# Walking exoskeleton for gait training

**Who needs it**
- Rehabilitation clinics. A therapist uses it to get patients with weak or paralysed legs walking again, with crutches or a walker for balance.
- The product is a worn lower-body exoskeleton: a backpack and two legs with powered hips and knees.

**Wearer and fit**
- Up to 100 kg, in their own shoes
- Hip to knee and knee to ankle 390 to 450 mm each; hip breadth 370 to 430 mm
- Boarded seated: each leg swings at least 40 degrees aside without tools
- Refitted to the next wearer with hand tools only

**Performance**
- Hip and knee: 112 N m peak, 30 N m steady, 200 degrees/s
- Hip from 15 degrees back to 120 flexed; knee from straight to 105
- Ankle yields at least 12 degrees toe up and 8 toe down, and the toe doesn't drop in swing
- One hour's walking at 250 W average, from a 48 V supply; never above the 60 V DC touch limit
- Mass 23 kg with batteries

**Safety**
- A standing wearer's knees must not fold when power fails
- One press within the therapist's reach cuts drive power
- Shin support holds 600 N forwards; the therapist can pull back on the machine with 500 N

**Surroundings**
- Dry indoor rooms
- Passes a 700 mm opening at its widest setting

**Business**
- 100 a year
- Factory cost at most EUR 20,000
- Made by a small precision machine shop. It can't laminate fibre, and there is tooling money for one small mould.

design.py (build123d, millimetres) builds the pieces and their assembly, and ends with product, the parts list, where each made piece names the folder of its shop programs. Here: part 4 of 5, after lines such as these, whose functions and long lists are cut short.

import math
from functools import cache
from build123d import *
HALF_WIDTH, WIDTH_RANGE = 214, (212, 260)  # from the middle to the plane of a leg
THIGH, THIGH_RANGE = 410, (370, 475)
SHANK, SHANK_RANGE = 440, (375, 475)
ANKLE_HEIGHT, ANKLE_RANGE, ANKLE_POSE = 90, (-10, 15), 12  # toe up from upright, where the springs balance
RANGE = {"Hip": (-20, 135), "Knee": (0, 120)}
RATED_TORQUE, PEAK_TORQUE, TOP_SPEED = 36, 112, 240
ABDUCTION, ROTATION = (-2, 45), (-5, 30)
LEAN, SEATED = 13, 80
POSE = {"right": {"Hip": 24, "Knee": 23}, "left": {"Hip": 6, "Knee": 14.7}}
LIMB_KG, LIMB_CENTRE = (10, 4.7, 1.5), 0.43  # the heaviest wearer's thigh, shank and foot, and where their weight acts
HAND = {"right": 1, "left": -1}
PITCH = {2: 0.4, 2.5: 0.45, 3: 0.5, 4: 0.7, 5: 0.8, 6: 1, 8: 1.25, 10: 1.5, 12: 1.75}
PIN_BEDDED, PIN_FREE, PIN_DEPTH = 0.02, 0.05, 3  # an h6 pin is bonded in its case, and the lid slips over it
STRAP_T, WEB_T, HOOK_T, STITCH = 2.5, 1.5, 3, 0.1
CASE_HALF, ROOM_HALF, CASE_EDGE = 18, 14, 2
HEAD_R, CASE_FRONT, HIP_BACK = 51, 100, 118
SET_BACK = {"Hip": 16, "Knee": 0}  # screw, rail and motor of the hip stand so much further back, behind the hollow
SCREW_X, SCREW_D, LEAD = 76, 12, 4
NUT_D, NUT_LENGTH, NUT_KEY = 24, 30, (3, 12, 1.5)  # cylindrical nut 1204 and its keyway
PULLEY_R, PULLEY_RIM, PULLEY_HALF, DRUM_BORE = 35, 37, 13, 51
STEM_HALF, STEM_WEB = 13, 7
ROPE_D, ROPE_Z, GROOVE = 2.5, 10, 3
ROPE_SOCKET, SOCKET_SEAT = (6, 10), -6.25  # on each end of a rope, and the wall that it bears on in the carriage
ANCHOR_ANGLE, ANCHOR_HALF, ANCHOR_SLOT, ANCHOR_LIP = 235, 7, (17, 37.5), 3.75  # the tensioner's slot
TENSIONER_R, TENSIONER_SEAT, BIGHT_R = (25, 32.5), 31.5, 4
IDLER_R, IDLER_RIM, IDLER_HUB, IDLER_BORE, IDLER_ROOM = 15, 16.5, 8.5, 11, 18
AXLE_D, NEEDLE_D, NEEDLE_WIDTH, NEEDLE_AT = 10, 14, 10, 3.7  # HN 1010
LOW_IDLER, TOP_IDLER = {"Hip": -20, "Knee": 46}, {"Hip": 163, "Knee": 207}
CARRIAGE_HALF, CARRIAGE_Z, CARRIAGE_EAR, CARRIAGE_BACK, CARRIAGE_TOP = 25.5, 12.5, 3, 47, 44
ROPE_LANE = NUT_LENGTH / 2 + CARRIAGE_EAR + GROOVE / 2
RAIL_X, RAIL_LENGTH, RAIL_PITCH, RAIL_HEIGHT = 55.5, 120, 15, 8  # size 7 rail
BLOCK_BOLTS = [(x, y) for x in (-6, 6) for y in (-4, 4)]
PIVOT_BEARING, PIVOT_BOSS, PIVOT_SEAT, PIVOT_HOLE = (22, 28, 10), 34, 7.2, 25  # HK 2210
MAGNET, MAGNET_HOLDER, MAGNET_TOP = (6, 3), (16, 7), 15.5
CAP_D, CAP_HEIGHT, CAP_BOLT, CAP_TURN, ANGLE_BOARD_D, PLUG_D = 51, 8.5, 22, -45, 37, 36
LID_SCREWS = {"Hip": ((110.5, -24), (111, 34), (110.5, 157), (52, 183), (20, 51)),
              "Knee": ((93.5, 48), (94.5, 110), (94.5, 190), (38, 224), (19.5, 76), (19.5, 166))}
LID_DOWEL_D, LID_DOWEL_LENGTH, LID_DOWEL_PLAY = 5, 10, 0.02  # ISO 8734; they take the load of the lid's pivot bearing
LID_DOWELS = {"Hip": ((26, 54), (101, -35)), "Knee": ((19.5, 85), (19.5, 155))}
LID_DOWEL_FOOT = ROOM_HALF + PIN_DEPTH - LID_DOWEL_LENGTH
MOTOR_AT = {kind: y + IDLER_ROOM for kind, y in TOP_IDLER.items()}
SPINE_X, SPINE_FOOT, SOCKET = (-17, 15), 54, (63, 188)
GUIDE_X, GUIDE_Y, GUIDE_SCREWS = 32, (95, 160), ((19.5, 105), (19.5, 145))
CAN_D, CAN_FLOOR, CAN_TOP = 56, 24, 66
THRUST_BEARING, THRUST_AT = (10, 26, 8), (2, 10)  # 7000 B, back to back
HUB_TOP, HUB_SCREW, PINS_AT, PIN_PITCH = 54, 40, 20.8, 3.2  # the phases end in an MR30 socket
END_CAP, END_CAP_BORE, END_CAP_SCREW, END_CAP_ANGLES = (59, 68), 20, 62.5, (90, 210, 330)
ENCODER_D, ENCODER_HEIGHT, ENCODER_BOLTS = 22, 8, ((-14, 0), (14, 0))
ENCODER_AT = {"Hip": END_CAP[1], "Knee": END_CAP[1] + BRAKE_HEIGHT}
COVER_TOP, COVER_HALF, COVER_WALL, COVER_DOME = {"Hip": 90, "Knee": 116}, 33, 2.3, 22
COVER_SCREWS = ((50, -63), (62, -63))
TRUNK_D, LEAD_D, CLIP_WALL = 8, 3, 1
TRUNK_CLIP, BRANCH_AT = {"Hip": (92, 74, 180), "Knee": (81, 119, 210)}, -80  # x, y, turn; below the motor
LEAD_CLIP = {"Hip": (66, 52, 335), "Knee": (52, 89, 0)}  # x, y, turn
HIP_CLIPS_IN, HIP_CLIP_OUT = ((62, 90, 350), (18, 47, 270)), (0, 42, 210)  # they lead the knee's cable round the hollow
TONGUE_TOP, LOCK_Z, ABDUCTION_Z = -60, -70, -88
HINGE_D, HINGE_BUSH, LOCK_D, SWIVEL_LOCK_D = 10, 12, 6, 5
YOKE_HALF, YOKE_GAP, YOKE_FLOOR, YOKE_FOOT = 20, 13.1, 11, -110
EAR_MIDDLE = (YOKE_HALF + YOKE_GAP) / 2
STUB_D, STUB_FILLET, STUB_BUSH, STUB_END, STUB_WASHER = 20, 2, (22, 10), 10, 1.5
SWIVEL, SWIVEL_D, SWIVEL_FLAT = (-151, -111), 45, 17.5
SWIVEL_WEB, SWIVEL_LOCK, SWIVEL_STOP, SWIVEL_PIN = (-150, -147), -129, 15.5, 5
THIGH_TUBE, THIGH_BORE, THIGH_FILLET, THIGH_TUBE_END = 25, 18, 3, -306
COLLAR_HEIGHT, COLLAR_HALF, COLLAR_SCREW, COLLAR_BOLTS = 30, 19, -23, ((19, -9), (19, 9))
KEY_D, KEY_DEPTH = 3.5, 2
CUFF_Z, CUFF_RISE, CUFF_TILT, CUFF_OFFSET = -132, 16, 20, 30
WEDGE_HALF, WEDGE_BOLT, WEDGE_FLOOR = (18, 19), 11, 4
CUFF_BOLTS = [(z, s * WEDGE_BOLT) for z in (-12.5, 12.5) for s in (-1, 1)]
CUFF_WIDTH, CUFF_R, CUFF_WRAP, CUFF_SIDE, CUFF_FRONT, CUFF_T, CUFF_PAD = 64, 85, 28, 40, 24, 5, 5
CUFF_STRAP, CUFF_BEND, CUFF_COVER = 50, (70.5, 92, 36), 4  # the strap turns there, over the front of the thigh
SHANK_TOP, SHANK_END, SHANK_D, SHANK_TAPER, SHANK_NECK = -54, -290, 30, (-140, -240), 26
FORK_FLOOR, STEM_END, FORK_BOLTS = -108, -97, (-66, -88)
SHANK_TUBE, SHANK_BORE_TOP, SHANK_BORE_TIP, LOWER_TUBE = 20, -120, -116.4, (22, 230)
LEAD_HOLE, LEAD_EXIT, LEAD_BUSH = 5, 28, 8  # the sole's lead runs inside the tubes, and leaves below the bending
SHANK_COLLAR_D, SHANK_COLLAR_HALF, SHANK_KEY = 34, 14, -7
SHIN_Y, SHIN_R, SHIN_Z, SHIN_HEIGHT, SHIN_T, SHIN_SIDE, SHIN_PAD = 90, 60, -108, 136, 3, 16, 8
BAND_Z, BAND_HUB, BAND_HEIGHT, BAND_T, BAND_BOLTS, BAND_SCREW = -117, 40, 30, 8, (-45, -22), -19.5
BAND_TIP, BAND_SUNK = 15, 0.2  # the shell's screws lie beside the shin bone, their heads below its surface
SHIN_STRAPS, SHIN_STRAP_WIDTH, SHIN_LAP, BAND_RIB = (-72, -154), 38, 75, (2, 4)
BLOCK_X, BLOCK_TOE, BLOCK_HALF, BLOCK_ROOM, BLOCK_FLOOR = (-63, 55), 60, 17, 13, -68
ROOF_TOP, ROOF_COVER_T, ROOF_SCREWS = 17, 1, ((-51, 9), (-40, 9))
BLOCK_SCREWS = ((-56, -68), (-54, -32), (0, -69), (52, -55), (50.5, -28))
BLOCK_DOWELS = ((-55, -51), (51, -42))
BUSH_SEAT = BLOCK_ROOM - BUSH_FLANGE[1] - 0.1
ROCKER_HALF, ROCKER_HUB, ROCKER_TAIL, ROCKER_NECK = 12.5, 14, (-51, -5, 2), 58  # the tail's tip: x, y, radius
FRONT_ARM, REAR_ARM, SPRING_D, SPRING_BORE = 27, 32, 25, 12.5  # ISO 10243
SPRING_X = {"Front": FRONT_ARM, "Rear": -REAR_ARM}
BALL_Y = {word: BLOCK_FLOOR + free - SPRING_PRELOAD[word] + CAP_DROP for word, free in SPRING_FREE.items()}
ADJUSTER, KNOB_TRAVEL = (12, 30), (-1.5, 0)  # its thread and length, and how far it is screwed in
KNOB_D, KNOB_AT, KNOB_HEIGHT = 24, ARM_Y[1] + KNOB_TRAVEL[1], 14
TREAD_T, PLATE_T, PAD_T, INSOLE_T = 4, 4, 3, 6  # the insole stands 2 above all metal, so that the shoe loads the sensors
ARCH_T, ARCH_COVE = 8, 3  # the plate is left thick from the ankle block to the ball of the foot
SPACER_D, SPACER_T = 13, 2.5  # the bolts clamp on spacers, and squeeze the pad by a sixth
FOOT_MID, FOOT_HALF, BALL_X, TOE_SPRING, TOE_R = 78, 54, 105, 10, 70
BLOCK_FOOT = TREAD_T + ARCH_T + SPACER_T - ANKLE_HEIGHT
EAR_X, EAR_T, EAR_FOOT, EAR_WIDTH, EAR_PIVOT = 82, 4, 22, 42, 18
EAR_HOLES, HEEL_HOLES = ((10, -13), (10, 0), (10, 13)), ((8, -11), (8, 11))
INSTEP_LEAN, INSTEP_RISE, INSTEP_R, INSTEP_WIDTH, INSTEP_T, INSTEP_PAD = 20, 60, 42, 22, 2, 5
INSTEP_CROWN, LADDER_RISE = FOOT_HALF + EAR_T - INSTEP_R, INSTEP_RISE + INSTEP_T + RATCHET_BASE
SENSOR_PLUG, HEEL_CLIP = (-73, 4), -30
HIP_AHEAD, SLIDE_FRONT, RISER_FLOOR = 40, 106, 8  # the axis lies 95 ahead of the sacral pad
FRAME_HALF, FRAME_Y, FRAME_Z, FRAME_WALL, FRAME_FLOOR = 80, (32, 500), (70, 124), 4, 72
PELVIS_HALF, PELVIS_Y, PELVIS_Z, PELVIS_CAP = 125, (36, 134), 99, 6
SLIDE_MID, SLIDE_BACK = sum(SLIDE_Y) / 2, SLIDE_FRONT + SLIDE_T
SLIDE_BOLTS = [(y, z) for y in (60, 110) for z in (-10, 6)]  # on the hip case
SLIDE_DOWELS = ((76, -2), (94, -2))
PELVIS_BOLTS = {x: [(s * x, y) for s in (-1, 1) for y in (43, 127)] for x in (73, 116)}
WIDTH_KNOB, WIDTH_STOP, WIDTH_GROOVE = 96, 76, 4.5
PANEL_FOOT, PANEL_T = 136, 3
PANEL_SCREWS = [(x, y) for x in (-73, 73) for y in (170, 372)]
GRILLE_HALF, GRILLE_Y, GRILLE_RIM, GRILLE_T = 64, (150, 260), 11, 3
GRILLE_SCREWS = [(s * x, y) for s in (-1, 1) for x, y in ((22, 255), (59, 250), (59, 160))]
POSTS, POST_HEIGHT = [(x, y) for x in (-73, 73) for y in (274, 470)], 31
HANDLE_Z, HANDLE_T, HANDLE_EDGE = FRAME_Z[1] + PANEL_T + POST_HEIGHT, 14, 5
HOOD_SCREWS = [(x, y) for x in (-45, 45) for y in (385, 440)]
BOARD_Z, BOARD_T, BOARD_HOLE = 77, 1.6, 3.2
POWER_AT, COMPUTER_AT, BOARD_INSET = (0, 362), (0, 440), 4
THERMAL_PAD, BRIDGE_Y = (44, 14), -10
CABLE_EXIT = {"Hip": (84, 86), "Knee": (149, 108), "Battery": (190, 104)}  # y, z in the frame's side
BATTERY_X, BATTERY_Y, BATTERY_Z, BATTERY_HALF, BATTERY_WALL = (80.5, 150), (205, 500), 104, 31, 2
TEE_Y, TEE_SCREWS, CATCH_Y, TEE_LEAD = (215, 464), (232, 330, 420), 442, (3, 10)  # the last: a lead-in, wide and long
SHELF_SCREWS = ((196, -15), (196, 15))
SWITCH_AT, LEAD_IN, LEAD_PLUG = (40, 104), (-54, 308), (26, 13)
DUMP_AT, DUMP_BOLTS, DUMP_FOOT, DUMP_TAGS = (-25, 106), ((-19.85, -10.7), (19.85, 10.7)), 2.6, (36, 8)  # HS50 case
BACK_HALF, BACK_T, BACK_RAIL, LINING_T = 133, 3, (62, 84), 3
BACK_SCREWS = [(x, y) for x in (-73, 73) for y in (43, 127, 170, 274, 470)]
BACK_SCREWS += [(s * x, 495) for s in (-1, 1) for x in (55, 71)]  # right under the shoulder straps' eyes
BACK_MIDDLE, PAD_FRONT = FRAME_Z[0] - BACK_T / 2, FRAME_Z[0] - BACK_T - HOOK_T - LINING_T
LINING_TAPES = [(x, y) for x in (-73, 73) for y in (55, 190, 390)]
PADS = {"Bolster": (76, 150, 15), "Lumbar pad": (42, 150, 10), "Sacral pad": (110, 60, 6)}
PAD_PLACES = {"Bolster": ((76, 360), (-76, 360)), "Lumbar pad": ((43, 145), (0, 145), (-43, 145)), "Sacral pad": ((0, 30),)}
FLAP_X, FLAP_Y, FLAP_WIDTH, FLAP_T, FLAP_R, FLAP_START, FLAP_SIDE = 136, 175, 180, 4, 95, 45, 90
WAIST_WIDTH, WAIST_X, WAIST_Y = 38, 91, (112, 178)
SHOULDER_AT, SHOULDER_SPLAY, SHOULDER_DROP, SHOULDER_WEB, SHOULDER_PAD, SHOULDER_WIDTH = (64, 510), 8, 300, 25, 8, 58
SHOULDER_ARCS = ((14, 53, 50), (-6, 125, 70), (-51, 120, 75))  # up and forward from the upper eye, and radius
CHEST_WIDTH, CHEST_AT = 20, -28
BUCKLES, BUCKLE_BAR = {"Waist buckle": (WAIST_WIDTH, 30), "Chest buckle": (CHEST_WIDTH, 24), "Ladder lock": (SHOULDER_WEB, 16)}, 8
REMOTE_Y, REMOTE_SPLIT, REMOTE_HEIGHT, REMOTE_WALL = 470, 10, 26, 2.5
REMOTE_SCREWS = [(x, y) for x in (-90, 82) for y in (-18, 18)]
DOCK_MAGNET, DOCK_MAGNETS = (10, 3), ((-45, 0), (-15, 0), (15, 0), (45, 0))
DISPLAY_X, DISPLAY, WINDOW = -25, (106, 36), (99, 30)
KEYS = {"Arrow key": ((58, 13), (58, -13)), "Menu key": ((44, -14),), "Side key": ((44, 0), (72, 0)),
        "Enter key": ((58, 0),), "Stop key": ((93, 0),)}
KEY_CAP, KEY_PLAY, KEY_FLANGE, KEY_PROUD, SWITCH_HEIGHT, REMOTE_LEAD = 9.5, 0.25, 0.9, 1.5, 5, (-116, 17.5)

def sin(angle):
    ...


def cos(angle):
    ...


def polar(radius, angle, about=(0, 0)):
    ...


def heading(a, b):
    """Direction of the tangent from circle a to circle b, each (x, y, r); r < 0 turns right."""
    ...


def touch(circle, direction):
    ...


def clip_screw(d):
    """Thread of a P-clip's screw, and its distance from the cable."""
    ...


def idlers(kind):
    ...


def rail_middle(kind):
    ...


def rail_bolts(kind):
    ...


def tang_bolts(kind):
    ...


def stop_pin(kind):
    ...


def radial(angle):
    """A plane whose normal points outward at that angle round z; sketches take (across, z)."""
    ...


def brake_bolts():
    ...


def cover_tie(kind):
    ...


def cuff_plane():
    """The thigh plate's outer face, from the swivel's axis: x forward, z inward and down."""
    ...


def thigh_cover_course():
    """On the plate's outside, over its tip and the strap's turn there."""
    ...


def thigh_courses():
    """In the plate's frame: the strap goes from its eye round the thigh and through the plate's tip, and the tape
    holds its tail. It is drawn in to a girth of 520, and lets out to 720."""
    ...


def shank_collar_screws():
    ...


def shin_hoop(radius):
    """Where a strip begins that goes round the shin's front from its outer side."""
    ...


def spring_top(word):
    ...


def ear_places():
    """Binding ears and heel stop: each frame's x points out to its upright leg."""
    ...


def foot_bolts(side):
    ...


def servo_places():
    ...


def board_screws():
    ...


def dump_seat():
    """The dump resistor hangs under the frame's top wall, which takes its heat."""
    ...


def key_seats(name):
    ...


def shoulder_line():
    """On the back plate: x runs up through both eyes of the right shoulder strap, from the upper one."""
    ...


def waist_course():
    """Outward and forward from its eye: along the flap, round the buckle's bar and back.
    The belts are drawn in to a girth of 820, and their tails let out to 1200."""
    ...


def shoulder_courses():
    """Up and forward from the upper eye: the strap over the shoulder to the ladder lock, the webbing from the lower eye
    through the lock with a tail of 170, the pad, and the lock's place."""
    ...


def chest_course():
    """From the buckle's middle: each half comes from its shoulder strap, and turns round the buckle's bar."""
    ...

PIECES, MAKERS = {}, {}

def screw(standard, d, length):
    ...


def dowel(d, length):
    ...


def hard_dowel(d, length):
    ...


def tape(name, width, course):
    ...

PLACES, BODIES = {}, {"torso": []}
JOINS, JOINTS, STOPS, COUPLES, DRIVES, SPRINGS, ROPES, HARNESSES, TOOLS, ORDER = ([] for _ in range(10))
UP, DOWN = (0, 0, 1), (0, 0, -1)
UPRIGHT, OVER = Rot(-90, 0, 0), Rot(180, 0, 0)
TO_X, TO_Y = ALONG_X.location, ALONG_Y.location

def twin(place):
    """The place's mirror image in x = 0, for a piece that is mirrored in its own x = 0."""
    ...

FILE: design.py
class Bench:
    """A frame in which pieces are fitted as on the right side; hand -1 mirrors it to the left."""

    def __init__(self, frame, hand, body, steps):
        self.frame, self.hand, self.body, self.steps = frame, hand, body, steps

    def at(self, place):
        return self.frame * (place if self.hand > 0 else twin(place))

    def on(self, place=Location(), body=None, hand=None):
        return Bench(self.at(place), hand or self.hand, body or self.body, self.steps)

    def aside(self):
        """The same frame, for a group that is built on its own."""
        return Bench(self.frame, self.hand, self.body, [])

    def in_place(self):
        """The same frame, on the robot."""
        return Bench(self.frame, self.hand, self.body, ORDER)

    def point(self, *point):
        return [round(v, 4) for v in self.at(Pos(*point)).position]

    def way(self, *way):
        return [round(v, 6) for v in self.at(Pos(*way)).position - self.frame.position]

    def axis(self, *way):
        return [self.hand * v for v in self.way(*way)]

    def place(self, name, place=Location(), body=None, even="x"):
        """One copy; even names the piece's own axis across which it is alike, or mirrored."""
        turn = {"x": Location(), "y": Rot(0, 0, 180), "z": Rot(0, 180, 0)}[even if self.hand < 0 else "x"]
        PLACES.setdefault(name, []).append(self.at(place) * turn)
        copy = f"{name}-{len(PLACES[name])}"
        BODIES.setdefault(body or self.body, []).append(copy)
        return copy

    def step(self, copies, come=UP, travel=50, **words):
        self.steps.append({"put": list(copies), "from": self.way(*come), "travel": travel, **words})

    def put(self, name, place=Location(), come=UP, travel=50, join=(), **how):
        return self.put_all(name, [place], come, travel, join, **how)[0]

    def put_all(self, name, places, come=UP, travel=50, join=(), **how):
        copies = [self.place(name, place, **how) for place in places]
        self.step(copies, come, travel)
        JOINS.extend([copy, *join] for copy in copies if join)
        return copies

    def threaded(self, name, place, *joins):
        """A strap, led through its slots and buckles; or a buckle, run on to the first strap that it joins."""
        copy = self.place(name, place, even="y")
        self.steps.append({"put": [copy], **({"along": joins[0][0]} if name in BUCKLES else {"in_place": "threaded"})})
        JOINS.extend([copy, *join] for join in joins)
        return copy

    def screws(self, standard, d, length, points, face, way=1, travel=50, **how):
        places = [Pos(*point, face) * Rot(90 - 90 * way, 0, 0) for point in points]
        return self.put_all(screw(standard, d, length), places, (0, 0, way), travel, **how)

    def take(self, name, group, come=UP, travel=80):
        self.steps.append({"group": name, "steps": group.steps})
        self.step([f"@{name}"], come, travel)

    def clip(self, d, x, y, turn, face, way=1):
        """A P-clip with its screw; gives the hold that it makes."""
        size, reach = clip_screw(d)
        seat = self.on(Pos(x, y, face) * Rot(0, 0, turn) * Rot(90 - 90 * way, 0, 0))
        copy = seat.put("Trunk clip" if d == TRUNK_D else "Lead clip", travel=15, even="y")
        seat.screws("ISO7380", size, 6, [(reach, 0)], 2 * CLIP_WALL, travel=15)
        return {"by": copy, "at": seat.point(0, 0, d / 2 + CLIP_WALL), "along": seat.way(0, 1, 0)}

    def joint(self, name, kind, moves, at, way, limits=None, now=0, **words):
        axis = self.axis(*way) if kind == "hinge" else self.way(*way)
        if limits:
            words["range"] = [round(end - now, 3) for end in limits]
        JOINTS.append({"name": name, "type": kind, "on": self.body, "moves": moves, "at": self.point(*at), "axis": axis, **words})

    def stops(self, *between):
        STOPS.extend({"joint": JOINTS[-1]["name"], "at": end, "between": list(between)} for end in JOINTS[-1]["range"])


def fit_actuator(motor, kind, name, nut_at):
    """Motor, ball screw and carriage, in the motor's frame."""
    turning, sliding, parts = f"{name} screw", f"{name} nut", {}
    can = parts["can"] = motor.put("Motor can")
    for z in THRUST_AT:  # slip fits, clamped by the retainer and the nut
        rings = motor.place("Thrust bearing outer ring", Pos(0, 0, z)), motor.place("Thrust bearing inner ring", Pos(0, 0, z), turning)
        motor.step(rings, UP, 70)
    motor.put("Bearing retainer", travel=60)
    nut = motor.on(Pos(0, 0, nut_at) * UPRIGHT.inverse(), sliding)
    parts["screw"], parts["nut"] = motor.place(f"{kind} ball screw", body=turning), nut.place(f"{kind} ball nut", even="z")
    motor.step([parts["screw"], parts["nut"]], DOWN, 100)
    hub = motor.put("Rotor hub", travel=90, body=turning)
    motor.put("Rotor nut", Pos(0, 0, HUB_TOP), join=(parts["screw"], "glue"), body=turning)  # thread locker
    motor.on(radial(90).location).screws("ISO4026", 4, 6, [(0, HUB_SCREW)], 10.5, body=turning)
    parts["stator"], parts["rotor"] = motor.place("Stator"), motor.place("Rotor", body=turning)
    motor.step([parts["stator"], parts["rotor"]], UP, 80)
    JOINS.extend([[parts["stator"], can, "glue"], [parts["rotor"], hub, "glue"]])
    motor.put("Motor cap")
    for angle in END_CAP_ANGLES:
        motor.on(radial(angle).location).screws("ISO7380", 3, 8, [(0, END_CAP_SCREW)], CAN_D / 2)
    if kind == "Knee":
        parts["brake"], disc = motor.place("Brake", Pos(0, 0, END_CAP[1])), motor.place("Brake disc", Pos(0, 0, END_CAP[1] + 2.2), turning)
        motor.step([parts["brake"], disc])
        motor.screws("ISO4762", 3, 30, brake_bolts(), ENCODER_AT[kind] - 4)
    parts["encoder"] = motor.place("Motor encoder", Pos(0, 0, ENCODER_AT[kind]))
    disc = motor.place("Encoder disc", Pos(0, 0, ENCODER_AT[kind] + 1), turning)
    motor.step([parts["encoder"], disc])
    JOINS.append([disc, parts["screw"], "press"])
    motor.screws("ISO4762", 2.5, 6, ENCODER_BOLTS, ENCODER_AT[kind] + 2)
    carriage = nut.put("Nut carriage", come=(-1, 0, 0), join=(parts["nut"], "glue"), even="y")  # bedded in retaining compound
    nut.on(TO_X).put(dowel(NUT_KEY[0], 16), Pos(0, 0, NUT_KEY[2] - NUT_D / 2) * OVER, DOWN, join=(carriage, "glue"))  # the nut's key
    fit_rope_sockets(nut, -1)
    return parts


def reeve(case, kind, name, link, angle, nut_y):
    """A doubled rope leaves the carriage each way; its two legs run side by side to the tensioner in the pulley."""
    # Heat-set HMPE (DM20) braid without a splice, bought bedded in and made to length within 1 mm, with a socket on each end.
    # A leg breaks at 10 kN, and bears 0.5 kN at rated torque, 1.6 kN at peak and 3.5 kN when the knee's brake slips.
    # Such braid asks for sheaves of 10 diameters; the idlers have 12. The tensioner has 5.5 mm left, 2% of the ropes' length.
    # Both ropes are drawn through the pulley's empty slot on the bench. Each idler goes on to its axle with the slack leg in its
    # groove, and the case's wall keeps it there; then the sockets go into the carriage, and the tensioner behind the bights.
    low, top, back = ((*place, IDLER_R) for place in idlers(kind))
    lip, screw_x = ANCHOR_LIP + ROPE_D / 2, SCREW_X + SET_BACK[kind]
    beside = math.degrees(math.asin((ANCHOR_HALF + ANCHOR_LIP) / (PULLEY_R - lip)))
    for z in (-ROPE_Z, ROPE_Z):
        for way, wheels in ((-1, [(*low[:2], -IDLER_R)]), (1, [top, (*back[:2], -IDLER_R)])):
            wheels, anchor = [*wheels, (0, 0, way * PULLEY_R)], ANCHOR_ANGLE - angle
            ways = [way * 90, *(heading(a, b) for a, b in zip(wheels, wheels[1:])), anchor + way * (90 - beside), anchor + 180]
            wheels.append((*polar(PULLEY_R - lip, anchor - way * beside), way * lip))
            through = [[f"{name} nut", case.point(screw_x + SOCKET_SEAT, nut_y + way * ROPE_LANE, z), case.way(1, 0, 0)],
                       [f"{name} nut", case.point(screw_x, nut_y + way * CARRIAGE_HALF, z), case.way(0, way, 0)]]
            for wheel, arrives, leaves in zip(wheels, ways, ways[1:]):
                turn = (leaves - arrives) % math.copysign(360, wheel[2])
                count = math.ceil(abs(turn) / 60)
                for direction in (arrives + turn * k / count for k in range(wheel is wheels[-1], count + 1)):
                    body = link if wheel in wheels[-2:] and direction != arrives else case.body
                    through.append([body, case.point(*touch(wheel, direction), z), case.way(cos(direction), sin(direction), 0)])
            ROPES.append({"d": ROPE_D, "finish": "grey fabric", "through": through})


def fit_rope_sockets(nut, way):
    """The ends of both ropes on the case's side (-1) or the lid's (1) of the carriage."""
    nut.put_all("Rope socket", [Pos(SOCKET_SEAT - 0.1, s * ROPE_LANE, way * ROPE_Z) * Rot(0, -90, 0) for s in (-1, 1)], (0, 0, way), 20)


def fit_idlers(case, kind, name, way):
    """The three idlers of the rope legs on the case's side (-1) or the lid's (1)."""
    for word, place in zip(("lower", "upper", "return"), idlers(kind)):
        body = f"{name} {word} idler {1 + (way > 0)}"
        sheave = case.on(Pos(*place) * Rot(90 - 90 * way, 0, 0), body).aside()
        idler = sheave.put("Idler")
        sheave.put("Needle bearing", Pos(0, 0, NEEDLE_AT), join=(idler, "press"))
        case.take(body, sheave)
        case.joint(body, "hinge", body, (*place, way * ROPE_Z), DOWN)


def fit_cover_half(case, kind, side, way):
    seat = case.on(Pos(SET_BACK[kind], MOTOR_AT[kind]))
    seat.put(f"{kind} {'cable' if way > 0 else 'motor'} cover {side}", come=(0, 0, way), travel=30)
    seat.screws("ISO7380", 3, 6, COVER_SCREWS, way * (CASE_HALF + COVER_WALL), way, 12)
    if way > 0:
        seat.screws("TAPPING", 2.9, 9.5, [cover_tie(kind)], -3, -1)


def fit_drive(case, kind, side, link):
    """A hip or knee drive without its cable cover; link is the body that it turns."""
    name, angle = f"{side} {kind.lower()}", POSE[side][kind]
    per_degree = math.radians(PULLEY_R)
    nut_y = TOP_IDLER[kind] - CARRIAGE_TOP - per_degree * (angle - RANGE[kind][0])
    housing = case.put(f"{kind} case {side}")
    case.put("Pivot bearing", Pos(0, 0, -PIVOT_SEAT - PIVOT_BEARING[2]), join=(housing, "press"))
    case.put("Pivot washer", Pos(0, 0, -ROOM_HALF))
    track = case.on(Pos(SET_BACK[kind], 0))
    block = track.place("Rail block", Pos(RAIL_X, nut_y, -ROOM_HALF), f"{name} nut")
    case.step([track.place("Rail", Pos(RAIL_X, rail_middle(kind), -ROOM_HALF)), block])
    case.screws("ISO4762", 2, 6, rail_bolts(kind), 2.5 - ROOM_HALF)
    case.steps[-1]["aside"] = {block: case.way(0, rail_middle(kind) - nut_y, 0)}
    case.put_all("Axle", [Pos(*place, -ROOM_HALF - PIN_DEPTH) for place in idlers(kind)], join=(housing, "glue"))
    case.put("Stop pin", Pos(*stop_pin(kind), -ROOM_HALF - PIN_DEPTH), join=(housing, "glue"))
    case.put_all(hard_dowel(LID_DOWEL_D, LID_DOWEL_LENGTH), [Pos(*place, LID_DOWEL_FOOT) for place in LID_DOWELS[kind]],
                 join=(housing, "glue"))
    fit_idlers(case, kind, name, -1)

    wheel = case.on(Rot(0, 0, -angle), link).aside()
    pulley = wheel.put("Knee pulley", even="z") if kind == "Knee" else wheel.put(f"Hip pulley {side}")
    shaft = wheel.put("Pivot shaft", join=(pulley, "press"))
    holder = wheel.put("Magnet holder", Pos(0, 0, MAGNET_TOP - MAGNET_HOLDER[1]), join=(shaft, "glue"))
    wheel.put("Angle magnet", Pos(0, 0, MAGNET_TOP - MAGNET[1]), join=(holder, "glue"))
    case.take(f"{name} pulley", wheel)
    case.joint(name, "hinge", link, (0, 0, 0), DOWN, RANGE[kind], angle)

    motor = track.on(Pos(SCREW_X, MOTOR_AT[kind]) * UPRIGHT).aside()
    parts = fit_actuator(motor, kind, name, nut_y - MOTOR_AT[kind])
    track.joint(f"{name} nut", "slide", f"{name} nut", (SCREW_X, nut_y, 0), (0, -1, 0),
                [per_degree * end for end in RANGE[kind]], per_degree * angle)
    motor.joint(f"{name} screw", "hinge", f"{name} screw", (0, 0, THRUST_AT[1]), (0, 0, motor.hand))
    COUPLES.append({"follows": f"{name} nut", "drive": name, "ratio": per_degree, "cable": True})
    COUPLES.append({"follows": f"{name} screw", "drive": f"{name} nut", "ratio": 360 / LEAD,
                    "between": [parts["screw"], parts["nut"]], "unit": True})
    DRIVES.append({"joint": name, "by": [parts["stator"], parts["rotor"]], "rated": RATED_TORQUE, "peak": PEAK_TORQUE,
                   "speed": TOP_SPEED, "brake": kind == "Knee"})

    case.take(f"{name} actuator", motor)
    track.screws("ISO4762", 2, 18, [(RAIL_X + x, nut_y + y) for x, y in BLOCK_BOLTS], RAIL_HEIGHT - ROOM_HALF + 16, body=f"{name} nut")
    fit_idlers(case, kind, name, 1)
    fit_rope_sockets(track.on(Pos(SCREW_X, nut_y), f"{name} nut"), 1)
    anchor = case.on(Rot(0, 0, ANCHOR_ANGLE - angle), link)
    anchor.put("Rope tensioner", travel=30, even="y")
    anchor.on(TO_X).screws("ISO4026", 6, 16, [(0, 0)], TENSIONER_SEAT + 16, travel=25)  # a key reaches it through the mouth
    reeve(case, kind, name, link, angle, nut_y)
    case.put("Pivot washer", Pos(0, 0, ROOM_HALF) * OVER)

    top = case.aside()
    lid = top.put(f"{kind} lid {side}")
    top.put("Pivot bearing", Pos(0, 0, PIVOT_SEAT), DOWN, join=(lid, "press"))
    case.take(f"{name} lid", top)
    case.screws("ISO10642", 3, 10, LID_SCREWS[kind], CASE_HALF)
    for way in (1, -1):
        case.screws("ISO10642", 5, 12, tang_bolts(kind), way * CASE_HALF, way)
    case.put("Pivot plug", Pos(0, 0, -CASE_HALF) * OVER, DOWN, join=(housing, "glue"))
    cap = case.on(Pos(0, 0, CASE_HALF) * Rot(0, 0, CAP_TURN))
    parts["board"] = cap.put("Angle board")
    fit_cover_half(case, kind, side, -1)
    parts["trunk clip"] = case.clip(TRUNK_D, *TRUNK_CLIP[kind], CASE_HALF)
    parts["lead clip"] = case.clip(LEAD_D, *LEAD_CLIP[kind], CASE_HALF)
    return parts | {"case": housing, "pulley": pulley, "bench": case, "motor": motor, "cap bench": cap}


def close_drive(drive, kind, side):
    """What goes on over the wiring."""
    case, pivot = drive["bench"].in_place(), drive["cap bench"].in_place()
    fit_cover_half(case, kind, side, 1)
    cap = pivot.put("Pivot cap", travel=12)
    pivot.screws("ISO4762", 2.5, 8, [(-CAP_BOLT, 0), (CAP_BOLT, 0)], 4)
    if kind == "Hip":
        hooks = pivot.put(tape("Hip pad", 25, ([], 25)), Pos(-12.5, 0, CAP_HEIGHT), travel=20, join=(cap, "glue"), even="y")
        pivot.put("Hip pad", Pos(0, 0, CAP_HEIGHT + HOOK_T), travel=20, join=(hooks, "glue"))
    else:
        case.put(f"Cable guide {side}", travel=20)
        case.screws("ISO7380", 3, 12, GUIDE_SCREWS, CASE_HALF + 2.5)


def raised(side):
    """A leg is set to length and swung out with its foot off the floor, as on the fitting chair."""
    return {f"{side} hip": SEATED - POSE[side]["Hip"]}


def fit_foot(ankle, side):
    """Ankle block, rocker and lower tube on the footplate with its binding."""
    leg, setting = f"{side} lower shank", f"{side} ankle preload"
    block = ankle.put(f"Ankle block {side}")
    ankle.put("Ankle pin", Pos(0, 0, -BLOCK_ROOM - PIN_DEPTH), join=(block, "glue"))
    ankle.put_all(dowel(4, 12), [Pos(*place, BLOCK_HALF - 12) for place in BLOCK_DOWELS], join=(block, "glue"))
    neck = ankle.on(Rot(0, 0, -ANKLE_POSE), leg).aside()
    rocker = neck.put("Rocker", even="z")
    for way in (1, -1):
        neck.put("Ankle bush", Rot(90 - 90 * way, 0, 0) * Pos(0, 0, BUSH_SEAT), (0, 0, way), join=(rocker, "press"))
    tube = neck.put("Lower tube", UPRIGHT, (0, 1, 0), join=(rocker, "glue"))
    neck.put(dowel(5, 24), Pos(0, ROCKER_NECK - 18, -12), join=(rocker, "press"))
    ankle.take(f"{side} rocker", neck)
    # Both springs go in free, and their screws then load them: the rear one with the rocker at its toe-up stop,
    # the front one with the rocker levered 4 degrees toe down by its tube.
    arms, screws = ankle.on(Rot(0, 0, -ANKLE_POSE) * UPRIGHT, leg), {}
    for word, name, seat in (("Rear", "Spring screw", leg), ("Front", "Spring adjuster", setting)):
        strut, x = ankle.aside(), SPRING_X[word]
        spring = strut.put(f"{word} ankle spring", Pos(x, BLOCK_FLOOR) * UPRIGHT, even="y")
        strut.put("Spring cap", Pos(*spring_top(word)) * UPRIGHT, (0, 1, 0), body=seat)
        ankle.take(f"{side} {word.lower()} spring", strut)
        SPRINGS.append({"copy": spring, "from": [ankle.body, ankle.point(x, BLOCK_FLOOR, 0)], "to": [seat, ankle.point(*spring_top(word), 0)]})
        ankle.put("Spring post", Pos(x, BLOCK_FOOT) * UPRIGHT, (0, -1, 0), join=(block, "press"))
        screws[word] = arms.put(name, Pos(x, 0, BALL_Y[word]), body=seat)
    JOINS.append([screws["Rear"], rocker, "glue"])  # thread locker
    arms.put("Ankle knob", Pos(FRONT_ARM, 0, KNOB_AT), join=(screws["Front"], "glue"), body=setting)
    arms.joint(setting, "screw", setting, (FRONT_ARM, 0, 0), DOWN, [360 * end / PITCH[ADJUSTER[0]] for end in KNOB_TRAVEL],
               pitch=PITCH[ADJUSTER[0]], holds_by=[screws["Front"], rocker])
    ankle.put(f"Ankle lid {side}")
    ankle.screws("ISO10642", 3, 10, BLOCK_SCREWS, BLOCK_HALF)
    roof = ankle.on(Pos(0, ROOF_TOP) * UPRIGHT)
    roof.put("Ankle cover", Pos(0, 0, ROOF_COVER_T / 2), travel=15, even="z")
    roof.screws("ISO4762", 2.5, 6, [(x, -z) for x, z in ROOF_SCREWS], ROOF_COVER_T, travel=15)
    clip = ankle.on(TO_X).clip(LEAD_D, HEEL_CLIP, 0, 270, BLOCK_X[0], -1)

    sole = ankle.on(Pos(0, TREAD_T - ANKLE_HEIGHT) * UPRIGHT)
    sole.put("Ankle pad", Pos(0, 0, ARCH_T + SPACER_T / 2), DOWN, even="z")
    sole.put_all("Foot spacer", [Pos(*bolt, ARCH_T) for bolt in foot_bolts("right")], DOWN)
    layers = sole.aside()
    plate = layers.put(f"Footplate {side}", even="y")
    sensor = layers.put(f"Sole sensor {side}", Pos(0, 0, PLATE_T), join=(plate, "glue"))
    layers.put(f"Insole {side}", Pos(0, 0, PLATE_T), join=(plate, "glue"), even="y")
    sole.take(f"{side} sole", layers, DOWN)
    sole.screws("ISO7380", 6, 20, foot_bolts("right"), 0, -1)
    for place, (name, holes) in zip(ear_places(), 2 * [("Binding ear", EAR_HOLES)] + [("Heel stop", HEEL_HOLES)]):
        ear = sole.on(place)
        ear.put(name, even="y")
        ear.screws("ISO10642", 5, 8, holes, EAR_T, travel=15)
    inner, outer = (sole.on(place * Plane((EAR_FOOT + 2 * EAR_T + INSTEP_T, 0, EAR_PIVOT), (0, s * sin(INSTEP_LEAN), cos(INSTEP_LEAN)),
                                          (-1, 0, 0)).location) for place, s in zip(ear_places()[1::-1], (1, -1)))
    wing = inner.aside()
    strap = wing.put("Instep strap", even="y")
    crown = Bench(sole.at(Pos(EAR_X, FOOT_MID, PLATE_T + EAR_PIVOT) * Rot(0, -INSTEP_LEAN, 0) * Pos(0, 0, INSTEP_RISE + INSTEP_R)),
                  sole.hand, sole.body, wing.steps)
    buckle = crown.put("Ratchet buckle")
    crown.screws("ISO7380", 4, 5, [(0, 0)], 0, -1, 15)
    wing.put("Instep pad", Pos(0, 0, INSTEP_T), (-1, 0, 1), 20, (strap, "sew"), even="y")
    inner.take(f"{side} buckle strap", wing, (1, 0, 0))
    ladder = outer.threaded("Ladder strap", Location(), (buckle, "clamp"))
    outer.put("Instep pad", Pos(LADDER_RISE - INSTEP_RISE, 0, INSTEP_T), (-1, 0, 1), 20, (ladder, "glue"), even="y")
    for pivot in (inner, outer):
        pivot.screws("ISO7380", 4, 12, [(0, 0)], EAR_T + INSTEP_T, travel=14)
        pivot.put("Lock nut", OVER, DOWN, 12)
    sole.put(f"Tread {side}", Pos(0, 0, -TREAD_T), DOWN, join=(plate, "glue"), even="y")
    return {"block": block, "rocker": rocker, "tube": tube, "plate": plate, "sensor": sensor, "clip": clip, "sole": sole, "neck": neck}


def fit_shank(shank, side):
    """The upper tube with the shin cuff and the collar."""
    tube = shank.put("Shank tube")
    cuff = shank.aside()
    cuff.put(f"Shin band {side}", Pos(0, 0, BAND_Z), join=(tube, "clamp"))
    hoop = cuff.on(Pos(0, 0, SHIN_Z))
    shell = hoop.put(f"Shin shell {side}", shin_hoop(SHIN_R + SHIN_T), (-1, 0.3, 0), even="y")
    for angle in BAND_BOLTS:
        cuff.on(Pos(0, SHIN_Y, BAND_Z) * radial(angle).location).screws("ISO10642", 4, 10, [(0, 0)], SHIN_R + BAND_SUNK, -1, 20)
    outside, rows = SHIN_R + SHIN_T + HOOK_T, [Pos(0, 0, z) for z in SHIN_STRAPS]
    liners = cuff.put_all(tape("Shin pad", 25, ([(4, 180, SHIN_R - HOOK_T)], 4)),
                          [Pos(0, 0, z) * shin_hoop(SHIN_R) * Pos(-4, 0) for z in (*SHIN_STRAPS, BAND_Z)],
                          (-1, 0, 0), 90, (shell, "glue"), even="y")
    cushion = hoop.put("Shin pad", shin_hoop(SHIN_R - HOOK_T), (-1, 0, 0), 90, even="y")
    JOINS.extend([cushion, liner, "glue"] for liner in liners)
    start = Pos(0, SHIN_Y) * Rot(0, 0, 90 - SHIN_LAP) * Plane((outside + STRAP_T, 0, 0), (0, 1, 0), (-1, 0, 0)).location
    for row, come in zip(rows, (UP, DOWN)):
        hooks = cuff.put(tape("Shin strap", SHIN_STRAP_WIDTH, ([(4, 180, SHIN_R + SHIN_T)], 4)), row * shin_hoop(outside) * Pos(-4, 0),
                         come, 60, (shell, "glue"), even="y")
        cuff.put("Shin strap", row * start, come, 60, (hooks, "sew"), even="y")
    shank.take(f"{side} shin cuff", cuff, DOWN, 260)
    shank.on(TO_X).screws("ISO4762", 5, 16, [(BAND_SCREW, BAND_Z + s * 8) for s in (-1, 1)], 7)
    end = shank.on(Pos(0, 0, SHANK_END), hand=1)
    collar = end.put("Shank collar", come=DOWN)
    pin = end.on(TO_Y).put("Key screw", Pos(-SHANK_KEY, 0, SHANK_TUBE / 2 + 0.5), join=(collar, "glue"))  # thread locker
    return {"tube": tube, "shell": shell, "collar": collar, "pin": pin, "end": end, "bench": shank}


def fit_thigh(thigh, side, pulley):
    """Yoke, thigh tube and cuff, pinned to the hip pulley's tongue."""
    hinge, group = thigh.on(body=f"{side} yoke"), thigh.aside()
    tube = group.put("Thigh tube")
    group.put("Swivel washer", Pos(0, 0, SWIVEL_WEB[1]))
    for z in (SWIVEL_WEB[1] + STUB_WASHER, YOKE_FOOT - STUB_FILLET - STUB_BUSH[1] - 0.5):
        group.put("Swivel bush", Pos(0, 0, z), join=(tube, "press"))
    fork = hinge.aside()
    yoke = fork.put("Yoke", even="y")
    stop = fork.put(hard_dowel(SWIVEL_PIN, 14), Pos(SWIVEL_STOP, 0, YOKE_FOOT - 5.5), DOWN,
                    join=(yoke, "glue"))  # m6 in H7, with retaining compound
    group.take(f"{side} yoke", fork)
    group.put("Stub washer", Pos(0, 0, SWIVEL_WEB[0] - 1.3), DOWN, 170, body=hinge.body)
    group.screws("ISO4762", 5, 10, [(0, 0)], SWIVEL_WEB[0] - 1.3, -1, 170, body=hinge.body)
    group.put("Cuff wedge", Pos(0, 0, CUFF_Z), (0, 1, 0))
    group.on(Pos(0, 0, CUFF_Z) * TO_Y).screws("ISO7380", 5, 10, CUFF_BOLTS, SWIVEL_FLAT + WEDGE_FLOOR)
    seat = group.on(Pos(0, 0, CUFF_Z) * cuff_plane().location * Pos(0, -CUFF_RISE))
    cuff, (round_thigh, closure) = seat.aside(), thigh_courses()
    plate = cuff.put(f"Thigh plate {side}", even="y")
    strap = cuff.threaded("Thigh strap", round_thigh[2], (plate, "tie"))
    cuff.put(tape("Thigh", CUFF_STRAP, closure), closure[2], (0, 1, 0), 60, (strap, "sew"), even="y")  # the strap's outside is loop pile
    seat.take(f"{side} thigh cuff", cuff)
    seat.screws("ISO10642", 5, 16, [(s * WEDGE_BOLT, CUFF_RISE) for s in (-1, 1)], CUFF_T)
    cushion = seat.put("Thigh pad", Pos(0, 0, CUFF_T), (0, 1, 0), 80, (plate, "glue"), even="y")
    seat.put("Thigh cover", thigh_cover_course()[2], (0, -1, 0), 80, (plate, "glue"), even="y")
    seat.put("Thigh leaf", Pos(-2, -CUFF_WIDTH / 2 - 14, CUFF_T + CUFF_PAD), travel=15, join=(cushion, "glue"), even="y")
    clip = group.on(UPRIGHT.inverse()).clip(TRUNK_D, clip_screw(TRUNK_D)[1], SWIVEL_LOCK, 180, SWIVEL_FLAT)

    thigh.put_all("Hinge bush", [Pos(1, 0, ABDUCTION_Z) * TO_X], (1, 0, 0), 20, (pulley, "press"), body=f"{side} hip link")
    thigh.put_all("Hinge bush", [Pos(-STEM_HALF, 0, ABDUCTION_Z) * TO_X], (-1, 0, 0), 20, (pulley, "press"), body=f"{side} hip link")
    thigh.take(f"{side} thigh", group, DOWN)
    hinge.put(hard_dowel(HINGE_D, 2 * YOKE_HALF), Pos(-YOKE_HALF, 0, ABDUCTION_Z) * TO_X, (1, 0, 0))
    hinge.on(TO_Y).screws("ISO4026", 3, 6, [(ABDUCTION_Z, EAR_MIDDLE)], hinge.hand * (HINGE_D / 2 + 6), hinge.hand, 15)
    for word, carrier, pinned, face, z, way, limits, meets in (
            ("abduction", thigh.on(body=f"{side} hip link"), hinge, -YOKE_HALF, LOCK_Z, (-1, 0, 0), ABDUCTION, (yoke, pulley)),
            ("rotation", hinge, thigh, -SWIVEL_D / 2, SWIVEL_LOCK, DOWN, ROTATION, (tube, stop))):
        lock, out = f"{side} {word} lock", (-1, 0, 0)
        pin = thigh.put(f"{word.capitalize()} lock pin", Pos(face, 0, z) * Rot(0, -90, 0), out, body=lock)
        carrier.joint(f"{side} {word}", "hinge", pinned.body, (0, 0, ABDUCTION_Z if word == "abduction" else z), way, limits,
                      after={**raised(side), lock: 50}, holds_by=[pin, pulley if word == "abduction" else yoke])
        carrier.stops(*meets)
        pinned.joint(lock, "slide", lock, (0, 0, z), out, (0, 50), comes_out=True)
    return {"tube": tube, "plate": plate, "clip": clip}

def fit_leg(hip, side, pulley):
    """Thigh, knee, shank and foot, from the hip's frame: x forward, y up, z outward."""
    leg = hip.on(Rot(0, 0, POSE[side]["Hip"]), f"{side} upper thigh")
    thigh = fit_thigh(leg.on(UPRIGHT), side, pulley)

    case = leg.on(Pos(0, -THIGH), f"{side} thigh").aside()
    leg.joint(f"{side} thigh length", "slide", case.body, (0, SOCKET[1] - THIGH, 0), (0, -1, 0), THIGH_RANGE, THIGH, after=raised(side))
    telescope = JOINTS[-1]
    knee = fit_drive(case, "Knee", side, f"{side} shank")
    socket = case.on(Pos(0, SOCKET[1]) * UPRIGHT)
    collar = socket.put(f"Thigh collar {side}")
    socket.screws("ISO4762", 4, 35, COLLAR_BOLTS, COLLAR_HEIGHT - 5)
    leg.take(f"{side} knee", case, (0, -1, 0), 130)
    across = socket.in_place().on(Pos(0, 0, COLLAR_HEIGHT / 2) * TO_Y)
    key = across.put("Key screw", Pos(0, 0, KEY_DEPTH - THIGH_TUBE / 2 - 0.2) * OVER, DOWN, join=(collar, "glue"))  # thread locker
    across.screws("ISO4762", 6, 20, [(0, COLLAR_SCREW)], -9, -1)
    telescope["holds_by"] = [collar, thigh["tube"]]
    STOPS.extend({"joint": telescope["name"], "at": end, "between": [key, thigh["tube"]]} for end in telescope["range"])

    # The sole's lead is laid in the shank before the foot goes on, and the shank is bolted to the knee after that.
    lower = case.on(Rot(0, 0, -POSE[side]["Knee"]), f"{side} shank").aside()
    shank = fit_shank(lower.on(UPRIGHT), side)
    ankle = lower.on(Pos(0, -SHANK) * Rot(0, 0, ANKLE_POSE), f"{side} foot").aside()
    foot = fit_foot(ankle, side)
    lower.take(f"{side} foot", ankle, (0, -1, 0), 130)
    key = shank["end"].on(TO_Y).put("Key screw", Pos(SHANK_KEY, 0, SHANK_TUBE / 2 - KEY_DEPTH + 0.2),
                                    join=(shank["collar"], "glue"))  # thread locker
    shank["end"].on(TO_X).screws("ISO4762", 4, 14, shank_collar_screws(), -7.5, -1)
    shank["bush"] = shank["bench"].put("Lead bush", Pos(0, 0, FORK_FLOOR - LEAD_BUSH), travel=75, join=(shank["tube"], "press"))
    foot["bush"] = lower.on(Pos(0, -SHANK), foot["neck"].body).put("Lead bush", Pos(-ROCKER_HUB, LEAD_EXIT) * TO_X, (-1, 0, 0), 15,
                                                                    (foot["tube"], "press"))
    lower.in_place().take(f"{side} lower leg", lower, (0, -1, 0))
    shank["bench"].in_place().on(TO_Y).screws("ISO4762", 6, 25, [(z, 0) for z in FORK_BOLTS], -11, -1)
    lower.joint(f"{side} shank length", "slide", f"{side} lower shank", (0, SHANK_END, 0), (0, -1, 0), SHANK_RANGE, SHANK,
                holds_by=[shank["collar"], foot["tube"]], after=raised(side))
    lower.stops(key, foot["tube"])
    foot["neck"].joint(f"{side} ankle", "hinge", ankle.body, (0, 0, 0), UP, ANKLE_RANGE, ANKLE_POSE, after=raised(side))
    ankle.stops(foot["block"], foot["rocker"])
    for (copy, at), kg in zip(((thigh["plate"], leg.point(0, -LIMB_CENTRE * THIGH, -SHIN_Y)),
                               (shank["shell"], lower.point(0, -LIMB_CENTRE * SHANK, -SHIN_Y)),
                               (foot["plate"], foot["sole"].point(BALL_X / 2, FOOT_MID, PLATE_T))), LIMB_KG):
        TOOLS.append({"on": copy, "at": at, "payload_kg": kg})
    return {"thigh": thigh, "Knee": knee, "shank": shank, "foot": foot}


def fit_hip(torso, side):
    """The hip drive on its slide, laid into the pelvis guide. Its lid faces the wearer."""
    case = torso.on(Pos(HALF_WIDTH, 0, -HIP_AHEAD) * Rot(0, -90, 0), f"{side} pelvis").aside()
    torso.joint(f"{side} hip width", "slide", case.body, (WIDTH_KNOB, SLIDE_MID, SLIDE_FRONT), (1, 0, 0), WIDTH_RANGE, HALF_WIDTH)
    slide = JOINTS[-1]
    parts = fit_drive(case, "Hip", side, f"{side} hip link")
    parts["upper clip"], parts["inner clip"] = (case.clip(TRUNK_D, *clip, CASE_HALF) for clip in HIP_CLIPS_IN)
    parts["outer clip"] = case.clip(TRUNK_D, *HIP_CLIP_OUT, -CASE_HALF, -1)
    back = case.on(TO_X)
    back.put_all(dowel(6, 20), [Pos(*place, HIP_BACK - 10) for place in SLIDE_DOWELS], join=(parts["case"], "press"))
    parts["slide"] = case.on(Rot(0, 90, 0)).put("Hip slide", Pos(-HALF_WIDTH, SLIDE_MID, SLIDE_FRONT + HIP_AHEAD), even="y")
    back.screws("ISO4762", 6, 20, SLIDE_BOLTS, HIP_BACK + RISER_FLOOR, travel=80)
    torso.take(f"{side} hip", case)
    return parts | {"width": slide}


def fit_battery_bay(bay):
    parts = {"bay": bay, "rail": bay.put("Battery rail", come=(1, 0, 0), even="z")}
    wall = bay.on(Pos(FRAME_HALF - FRAME_WALL, 0, -BATTERY_Z) * TO_X)
    for kind, place in CABLE_EXIT.items():
        parts[kind] = hold(wall, (*place, FRAME_WALL / 2), UP, by=wall.put("Trunk grommet", Pos(*place), travel=15))
    bay.on(TO_X).screws("ISO10642", 4, 10, [(y, 0) for y in TEE_SCREWS], FRAME_HALF + 6)
    shelf = bay.put("Battery shelf", come=(1, 0, 0), even="z")
    bay.on(TO_X).screws("ISO7380", 4, 10, SHELF_SCREWS, FRAME_HALF + 6)
    parts["socket"] = bay.put("Battery socket", come=(0, 1, 0), join=(shelf, "glue"), even="z")
    return parts


def fit_battery(bay, side, rail):
    battery = bay.aside()
    base = battery.put("Battery base", join=(rail, "snap"), even="z")
    for name in ("Cell pack", "Battery shell"):
        battery.put(name, come=(1, 0, 0), travel=70, join=(base, "glue"), even="z")
    bay.take(f"{side} battery", battery, (0, 1, 0), 270)


def fit_controller(remote):
    remote.put("Controller front")
    remote.put("Cable gland", Pos(REMOTE_LEAD[0], 0, REMOTE_LEAD[1]) * Rot(0, -90, 0), (-1, 0, 0), 20)
    *names, stop = KEYS
    for name in names:
        remote.put_all(name, key_seats(name), DOWN)
    card = remote.on(Pos(0, 0, REMOTE_SPLIT)).aside()
    board = card.put("Keypad board")
    card.put_all("Key switch", [Pos(*place, BOARD_T) for name in names for place in KEYS[name]], join=(board, "solder"))
    switch = card.put("Stop switch", Pos(*KEYS[stop][0], BOARD_T), join=(board, "solder"))
    card.put("Display", Pos(DISPLAY_X, 0, BOARD_T), join=(board, "solder"))
    remote.take("keypad", card, DOWN)
    back = remote.put("Controller back", come=DOWN)
    remote.screws("TAPPING", 2.9, 13, REMOTE_SCREWS, 5, -1)
    remote.put_all(stop, key_seats(stop), join=(switch, "glue"))
    return remote.put_all("Dock magnet", [Pos(*place) for place in DOCK_MAGNETS], DOWN, join=(back, "glue"))


def fit_textiles(torso):
    """The harness is built on the back plate, and screwed to the frame with it."""
    harness = torso.aside()
    plate = harness.put("Back plate", Pos(0, 0, FRAME_Z[0] - BACK_T))
    hooks = harness.put_all(tape("Lining", 20, ([], 60)), [Pos(*place, PAD_FRONT + LINING_T) * Rot(0, 0, 90) for place in LINING_TAPES],
                            DOWN, join=(plate, "glue"))
    lining = harness.put("Back lining", Pos(0, 0, PAD_FRONT), DOWN)
    JOINS.extend([lining, strip, "sew"] for strip in hooks)
    for name, places in PAD_PLACES.items():
        harness.put_all(name, [Pos(*place, PAD_FRONT - PADS[name][2]) for place in places], DOWN, join=(lining, "glue"))
    (upper, lower, cushion, lock_place), (*_, start, belly) = shoulder_courses(), waist_course()
    sternum = Pos(0, SHOULDER_AT[1] + CHEST_AT, BACK_MIDDLE - sum(SHOULDER_ARCS[1][1:]) - 3 * WEB_T) * OVER
    belts, chest = [], []
    for k, (hand, name) in enumerate(zip(HAND.values(), ("Inner flap", "Abdominal flap"))):
        half = harness.on(hand=hand)
        loop = half.on(Pos(0, 0, BACK_MIDDLE) * shoulder_line() * OVER)
        strap = loop.threaded("Shoulder strap", upper[2], (plate, "tie"))
        loop.put("Shoulder pad", cushion[2], (0, 1, 0), 70, (strap, "glue"), even="y")
        lock = loop.threaded("Ladder lock", lock_place, (strap, "sew"))
        loop.threaded("Shoulder webbing", lower[2], (plate, "tie"), (lock, "clamp"))
        chest.append(half.threaded("Chest strap", sternum * chest_course()[2], (strap, "sew")))
        belts.append([half.threaded("Waist webbing", Pos(WAIST_X, y, BACK_MIDDLE) * OVER * start, (plate, "tie")) for y in WAIST_Y])
        flap = half.put(name, Plane((FLAP_X - FLAP_T, FLAP_Y, FLAP_START - k * FLAP_T), DOWN, (1, 0, 0)).location, (0, -1, 0), 280, even="y")
        JOINS.extend([belt, flap, "sew"] for belt in belts[-1])
    for y, pair in zip(WAIST_Y, zip(*belts)):
        harness.threaded("Waist buckle", Pos(0, y, BACK_MIDDLE - belly) * OVER, *((belt, "clamp") for belt in pair))
    harness.threaded("Chest buckle", sternum, *((strap, "clamp") for strap in chest))
    torso.take("harness", harness, DOWN, 200)
    torso.screws("ISO7380", 5, 12, BACK_SCREWS, FRAME_Z[0] - BACK_T, -1, 25)


def fit_robot():
    thigh = POSE["right"]["Hip"] - LEAN
    height = ANKLE_HEIGHT + THIGH * cos(thigh) + SHANK * cos(thigh - POSE["right"]["Knee"])
    torso = Bench(Pos(0, 0, height) * Rot(LEAN, 0, 0) * Plane((0, HIP_AHEAD, 0), (-1, 0, 0), (0, 1, 0)).location, 1, "torso", ORDER)
    halves = {side: torso.on(hand=hand) for side, hand in HAND.items()}

    frame = torso.put("Frame")
    roof = torso.on(dump_seat().location)
    roof.put("Dump resistor")
    roof.screws("ISO4762", 3, 6, DUMP_BOLTS, DUMP_FOOT)
    torso.put_all("Thermal pad", [Pos(x, y + BRIDGE_Y, FRAME_FLOOR) for x, y in servo_places()], join=(frame, "glue"))
    torso.put_all("Servo board", [Pos(*place, BOARD_Z) for place in servo_places()])
    torso.put("Power board", Pos(*POWER_AT, BOARD_Z))
    torso.put("Computer board", Pos(*COMPUTER_AT, BOARD_Z))
    torso.screws("ISO7380", 3, 8, board_screws(), BOARD_Z + BOARD_T)
    torso.on(TO_Y).put("Power switch", Pos(*SWITCH_AT[::-1], FRAME_Y[1]))
    torso.on(TO_Y).put("Switch nut", Pos(*SWITCH_AT[::-1], FRAME_Y[1] - FRAME_WALL) * OVER, DOWN, 22)
    bays = {side: fit_battery_bay(half.on(Pos(0, 0, BATTERY_Z))) for side, half in halves.items()}

    torso.put("Pelvis guide")
    legs = {side: {"Hip": fit_hip(half, side)} for side, half in halves.items()}
    lid = SLIDE_BACK + 0.1
    torso.put("Pelvis cap", Pos(0, 0, lid))
    torso.screws("ISO4762", 5, 35, PELVIS_BOLTS[73], lid + PELVIS_CAP)
    torso.screws("ISO4762", 5, 16, PELVIS_BOLTS[116], lid + PELVIS_CAP)
    for side, half in halves.items():
        hip = legs[side]["Hip"]
        (stop,) = half.screws("ISO4762", 6, 10, [(WIDTH_STOP, SLIDE_MID)], lid + PELVIS_CAP)
        knob = half.put("Width knob", Pos(WIDTH_KNOB, SLIDE_MID, SLIDE_BACK - WIDTH_GROOVE + 12))
        hip["width"]["holds_by"] = [knob, hip["slide"]]
        STOPS.extend({"joint": hip["width"]["name"], "at": end, "between": [meets, hip["slide"]]}
                     for end, meets in zip(hip["width"]["range"], (knob, stop)))
        legs[side] |= fit_leg(half.on(Pos(HALF_WIDTH, 0, -HIP_AHEAD) * Rot(0, 90, 0)), side, hip["pulley"])

    wire_robot(torso, bays, legs, ORDER[-1]["put"][-1])
    for side, leg in legs.items():
        for kind in RANGE:
            close_drive(leg[kind], kind, side)

    panel = FRAME_Z[1] + PANEL_T
    door = torso.aside()
    door.put("Rear panel", Pos(0, 0, FRAME_Z[1]))
    socket = door.put("Lead socket", Pos(*LEAD_IN, panel))
    door.put("Thin nut", Pos(*LEAD_IN, FRAME_Z[1]) * OVER, DOWN)
    door.put("Vent grille", Pos(0, 0, panel))
    door.screws("ISO7380", 3, 6, GRILLE_SCREWS, panel + GRILLE_T)
    torso.take("rear panel", door)
    torso.screws("ISO7380", 4, 10, PANEL_SCREWS, panel)
    torso.put("Electronics cover", Pos(0, 0, panel))
    torso.screws("ISO7380", 3, 6, HOOD_SCREWS, panel + 3)
    torso.put_all("Handle post", [Pos(*place, panel) for place in POSTS])
    handle = torso.put("Handle", Pos(0, 0, HANDLE_Z))
    torso.screws("ISO4762", 6, 55, POSTS, HANDLE_Z + HANDLE_T - 6, travel=70)
    dock = torso.put_all("Dock magnet", [Pos(x, y + REMOTE_Y, HANDLE_Z + HANDLE_T - DOCK_MAGNET[1]) for x, y in DOCK_MAGNETS], join=(handle, "glue"))
    remote = torso.on(Pos(0, REMOTE_Y, HANDLE_Z + HANDLE_T)).aside()
    JOINS.extend([a, b, "magnet"] for a, b in zip(fit_controller(remote), dock))
    torso.take("controller", remote)
    torso.put("Lead plug", Pos(*LEAD_IN, panel), (0, 0, 1), 8, (socket, "press"))  # it latches on the socket
    wire_controller(torso, remote)
    fit_textiles(torso)
    for side, bay in bays.items():
        fit_battery(bay["bay"], side, bay["rail"])


@cache
def piece(name):
    maker, sizes = MAKERS[name]
    return maker(*sizes)


def copies(name):
    return [place * piece(name) for place in PLACES[name]]


# ---------------------------------------------------------------- wiring

COLOURS = {"+48V": "red", "+5V": "red", "GND": "black", "U": "yellow", "V": "brown", "W": "blue", "BRAKE": "grey",
           "COIL": "red", "LOOP": "orange", "HEEL_IN": "blue", "TOE_IN": "violet", "STANDBY": "brown",
           "DATA_A": "white", "DATA_B": "green", "ANGLE": "yellow", "HEEL": "blue", "TOE": "violet", "ENABLE": "orange",
           "CANH": "yellow", "CANL": "green", "VOLTS": "white", "AMPS": "grey", "TX": "white", "RX": "green"}


def plug(board, number, **words):
    return {"board": board, "ref": f"J{number}", **words}


def terminal(bench, copy, by, at, out, row=(1, 0, 0), **words):
    return {"on": copy, "by": by, "at": bench.point(*at), "out": bench.way(*out), "row": bench.way(*row), **words}


def hold(bench, at, along, **words):
    return {"at": bench.point(*at), "along": bench.way(*along), **words}


def led(bench, *points):
    return [bench.point(*point) for point in points]


def wires(pins, a, b, size, amps):
    return [[net, f"{a}.{k}", f"{b}.{k}", f"{size} {COLOURS[net]}", amps] for k, net in enumerate(pins.split(), 1)]


def cable(kind, d, pins, a, b, amps, skip=0):
    cores = [[net, str(k + skip), str(k), COLOURS[net], amps] for k, net in enumerate(pins.split(), 1)]
    return {"kind": f"{len(cores)}x0.08 {kind}", "d": d, "from": a, "to": b, "cores": cores}
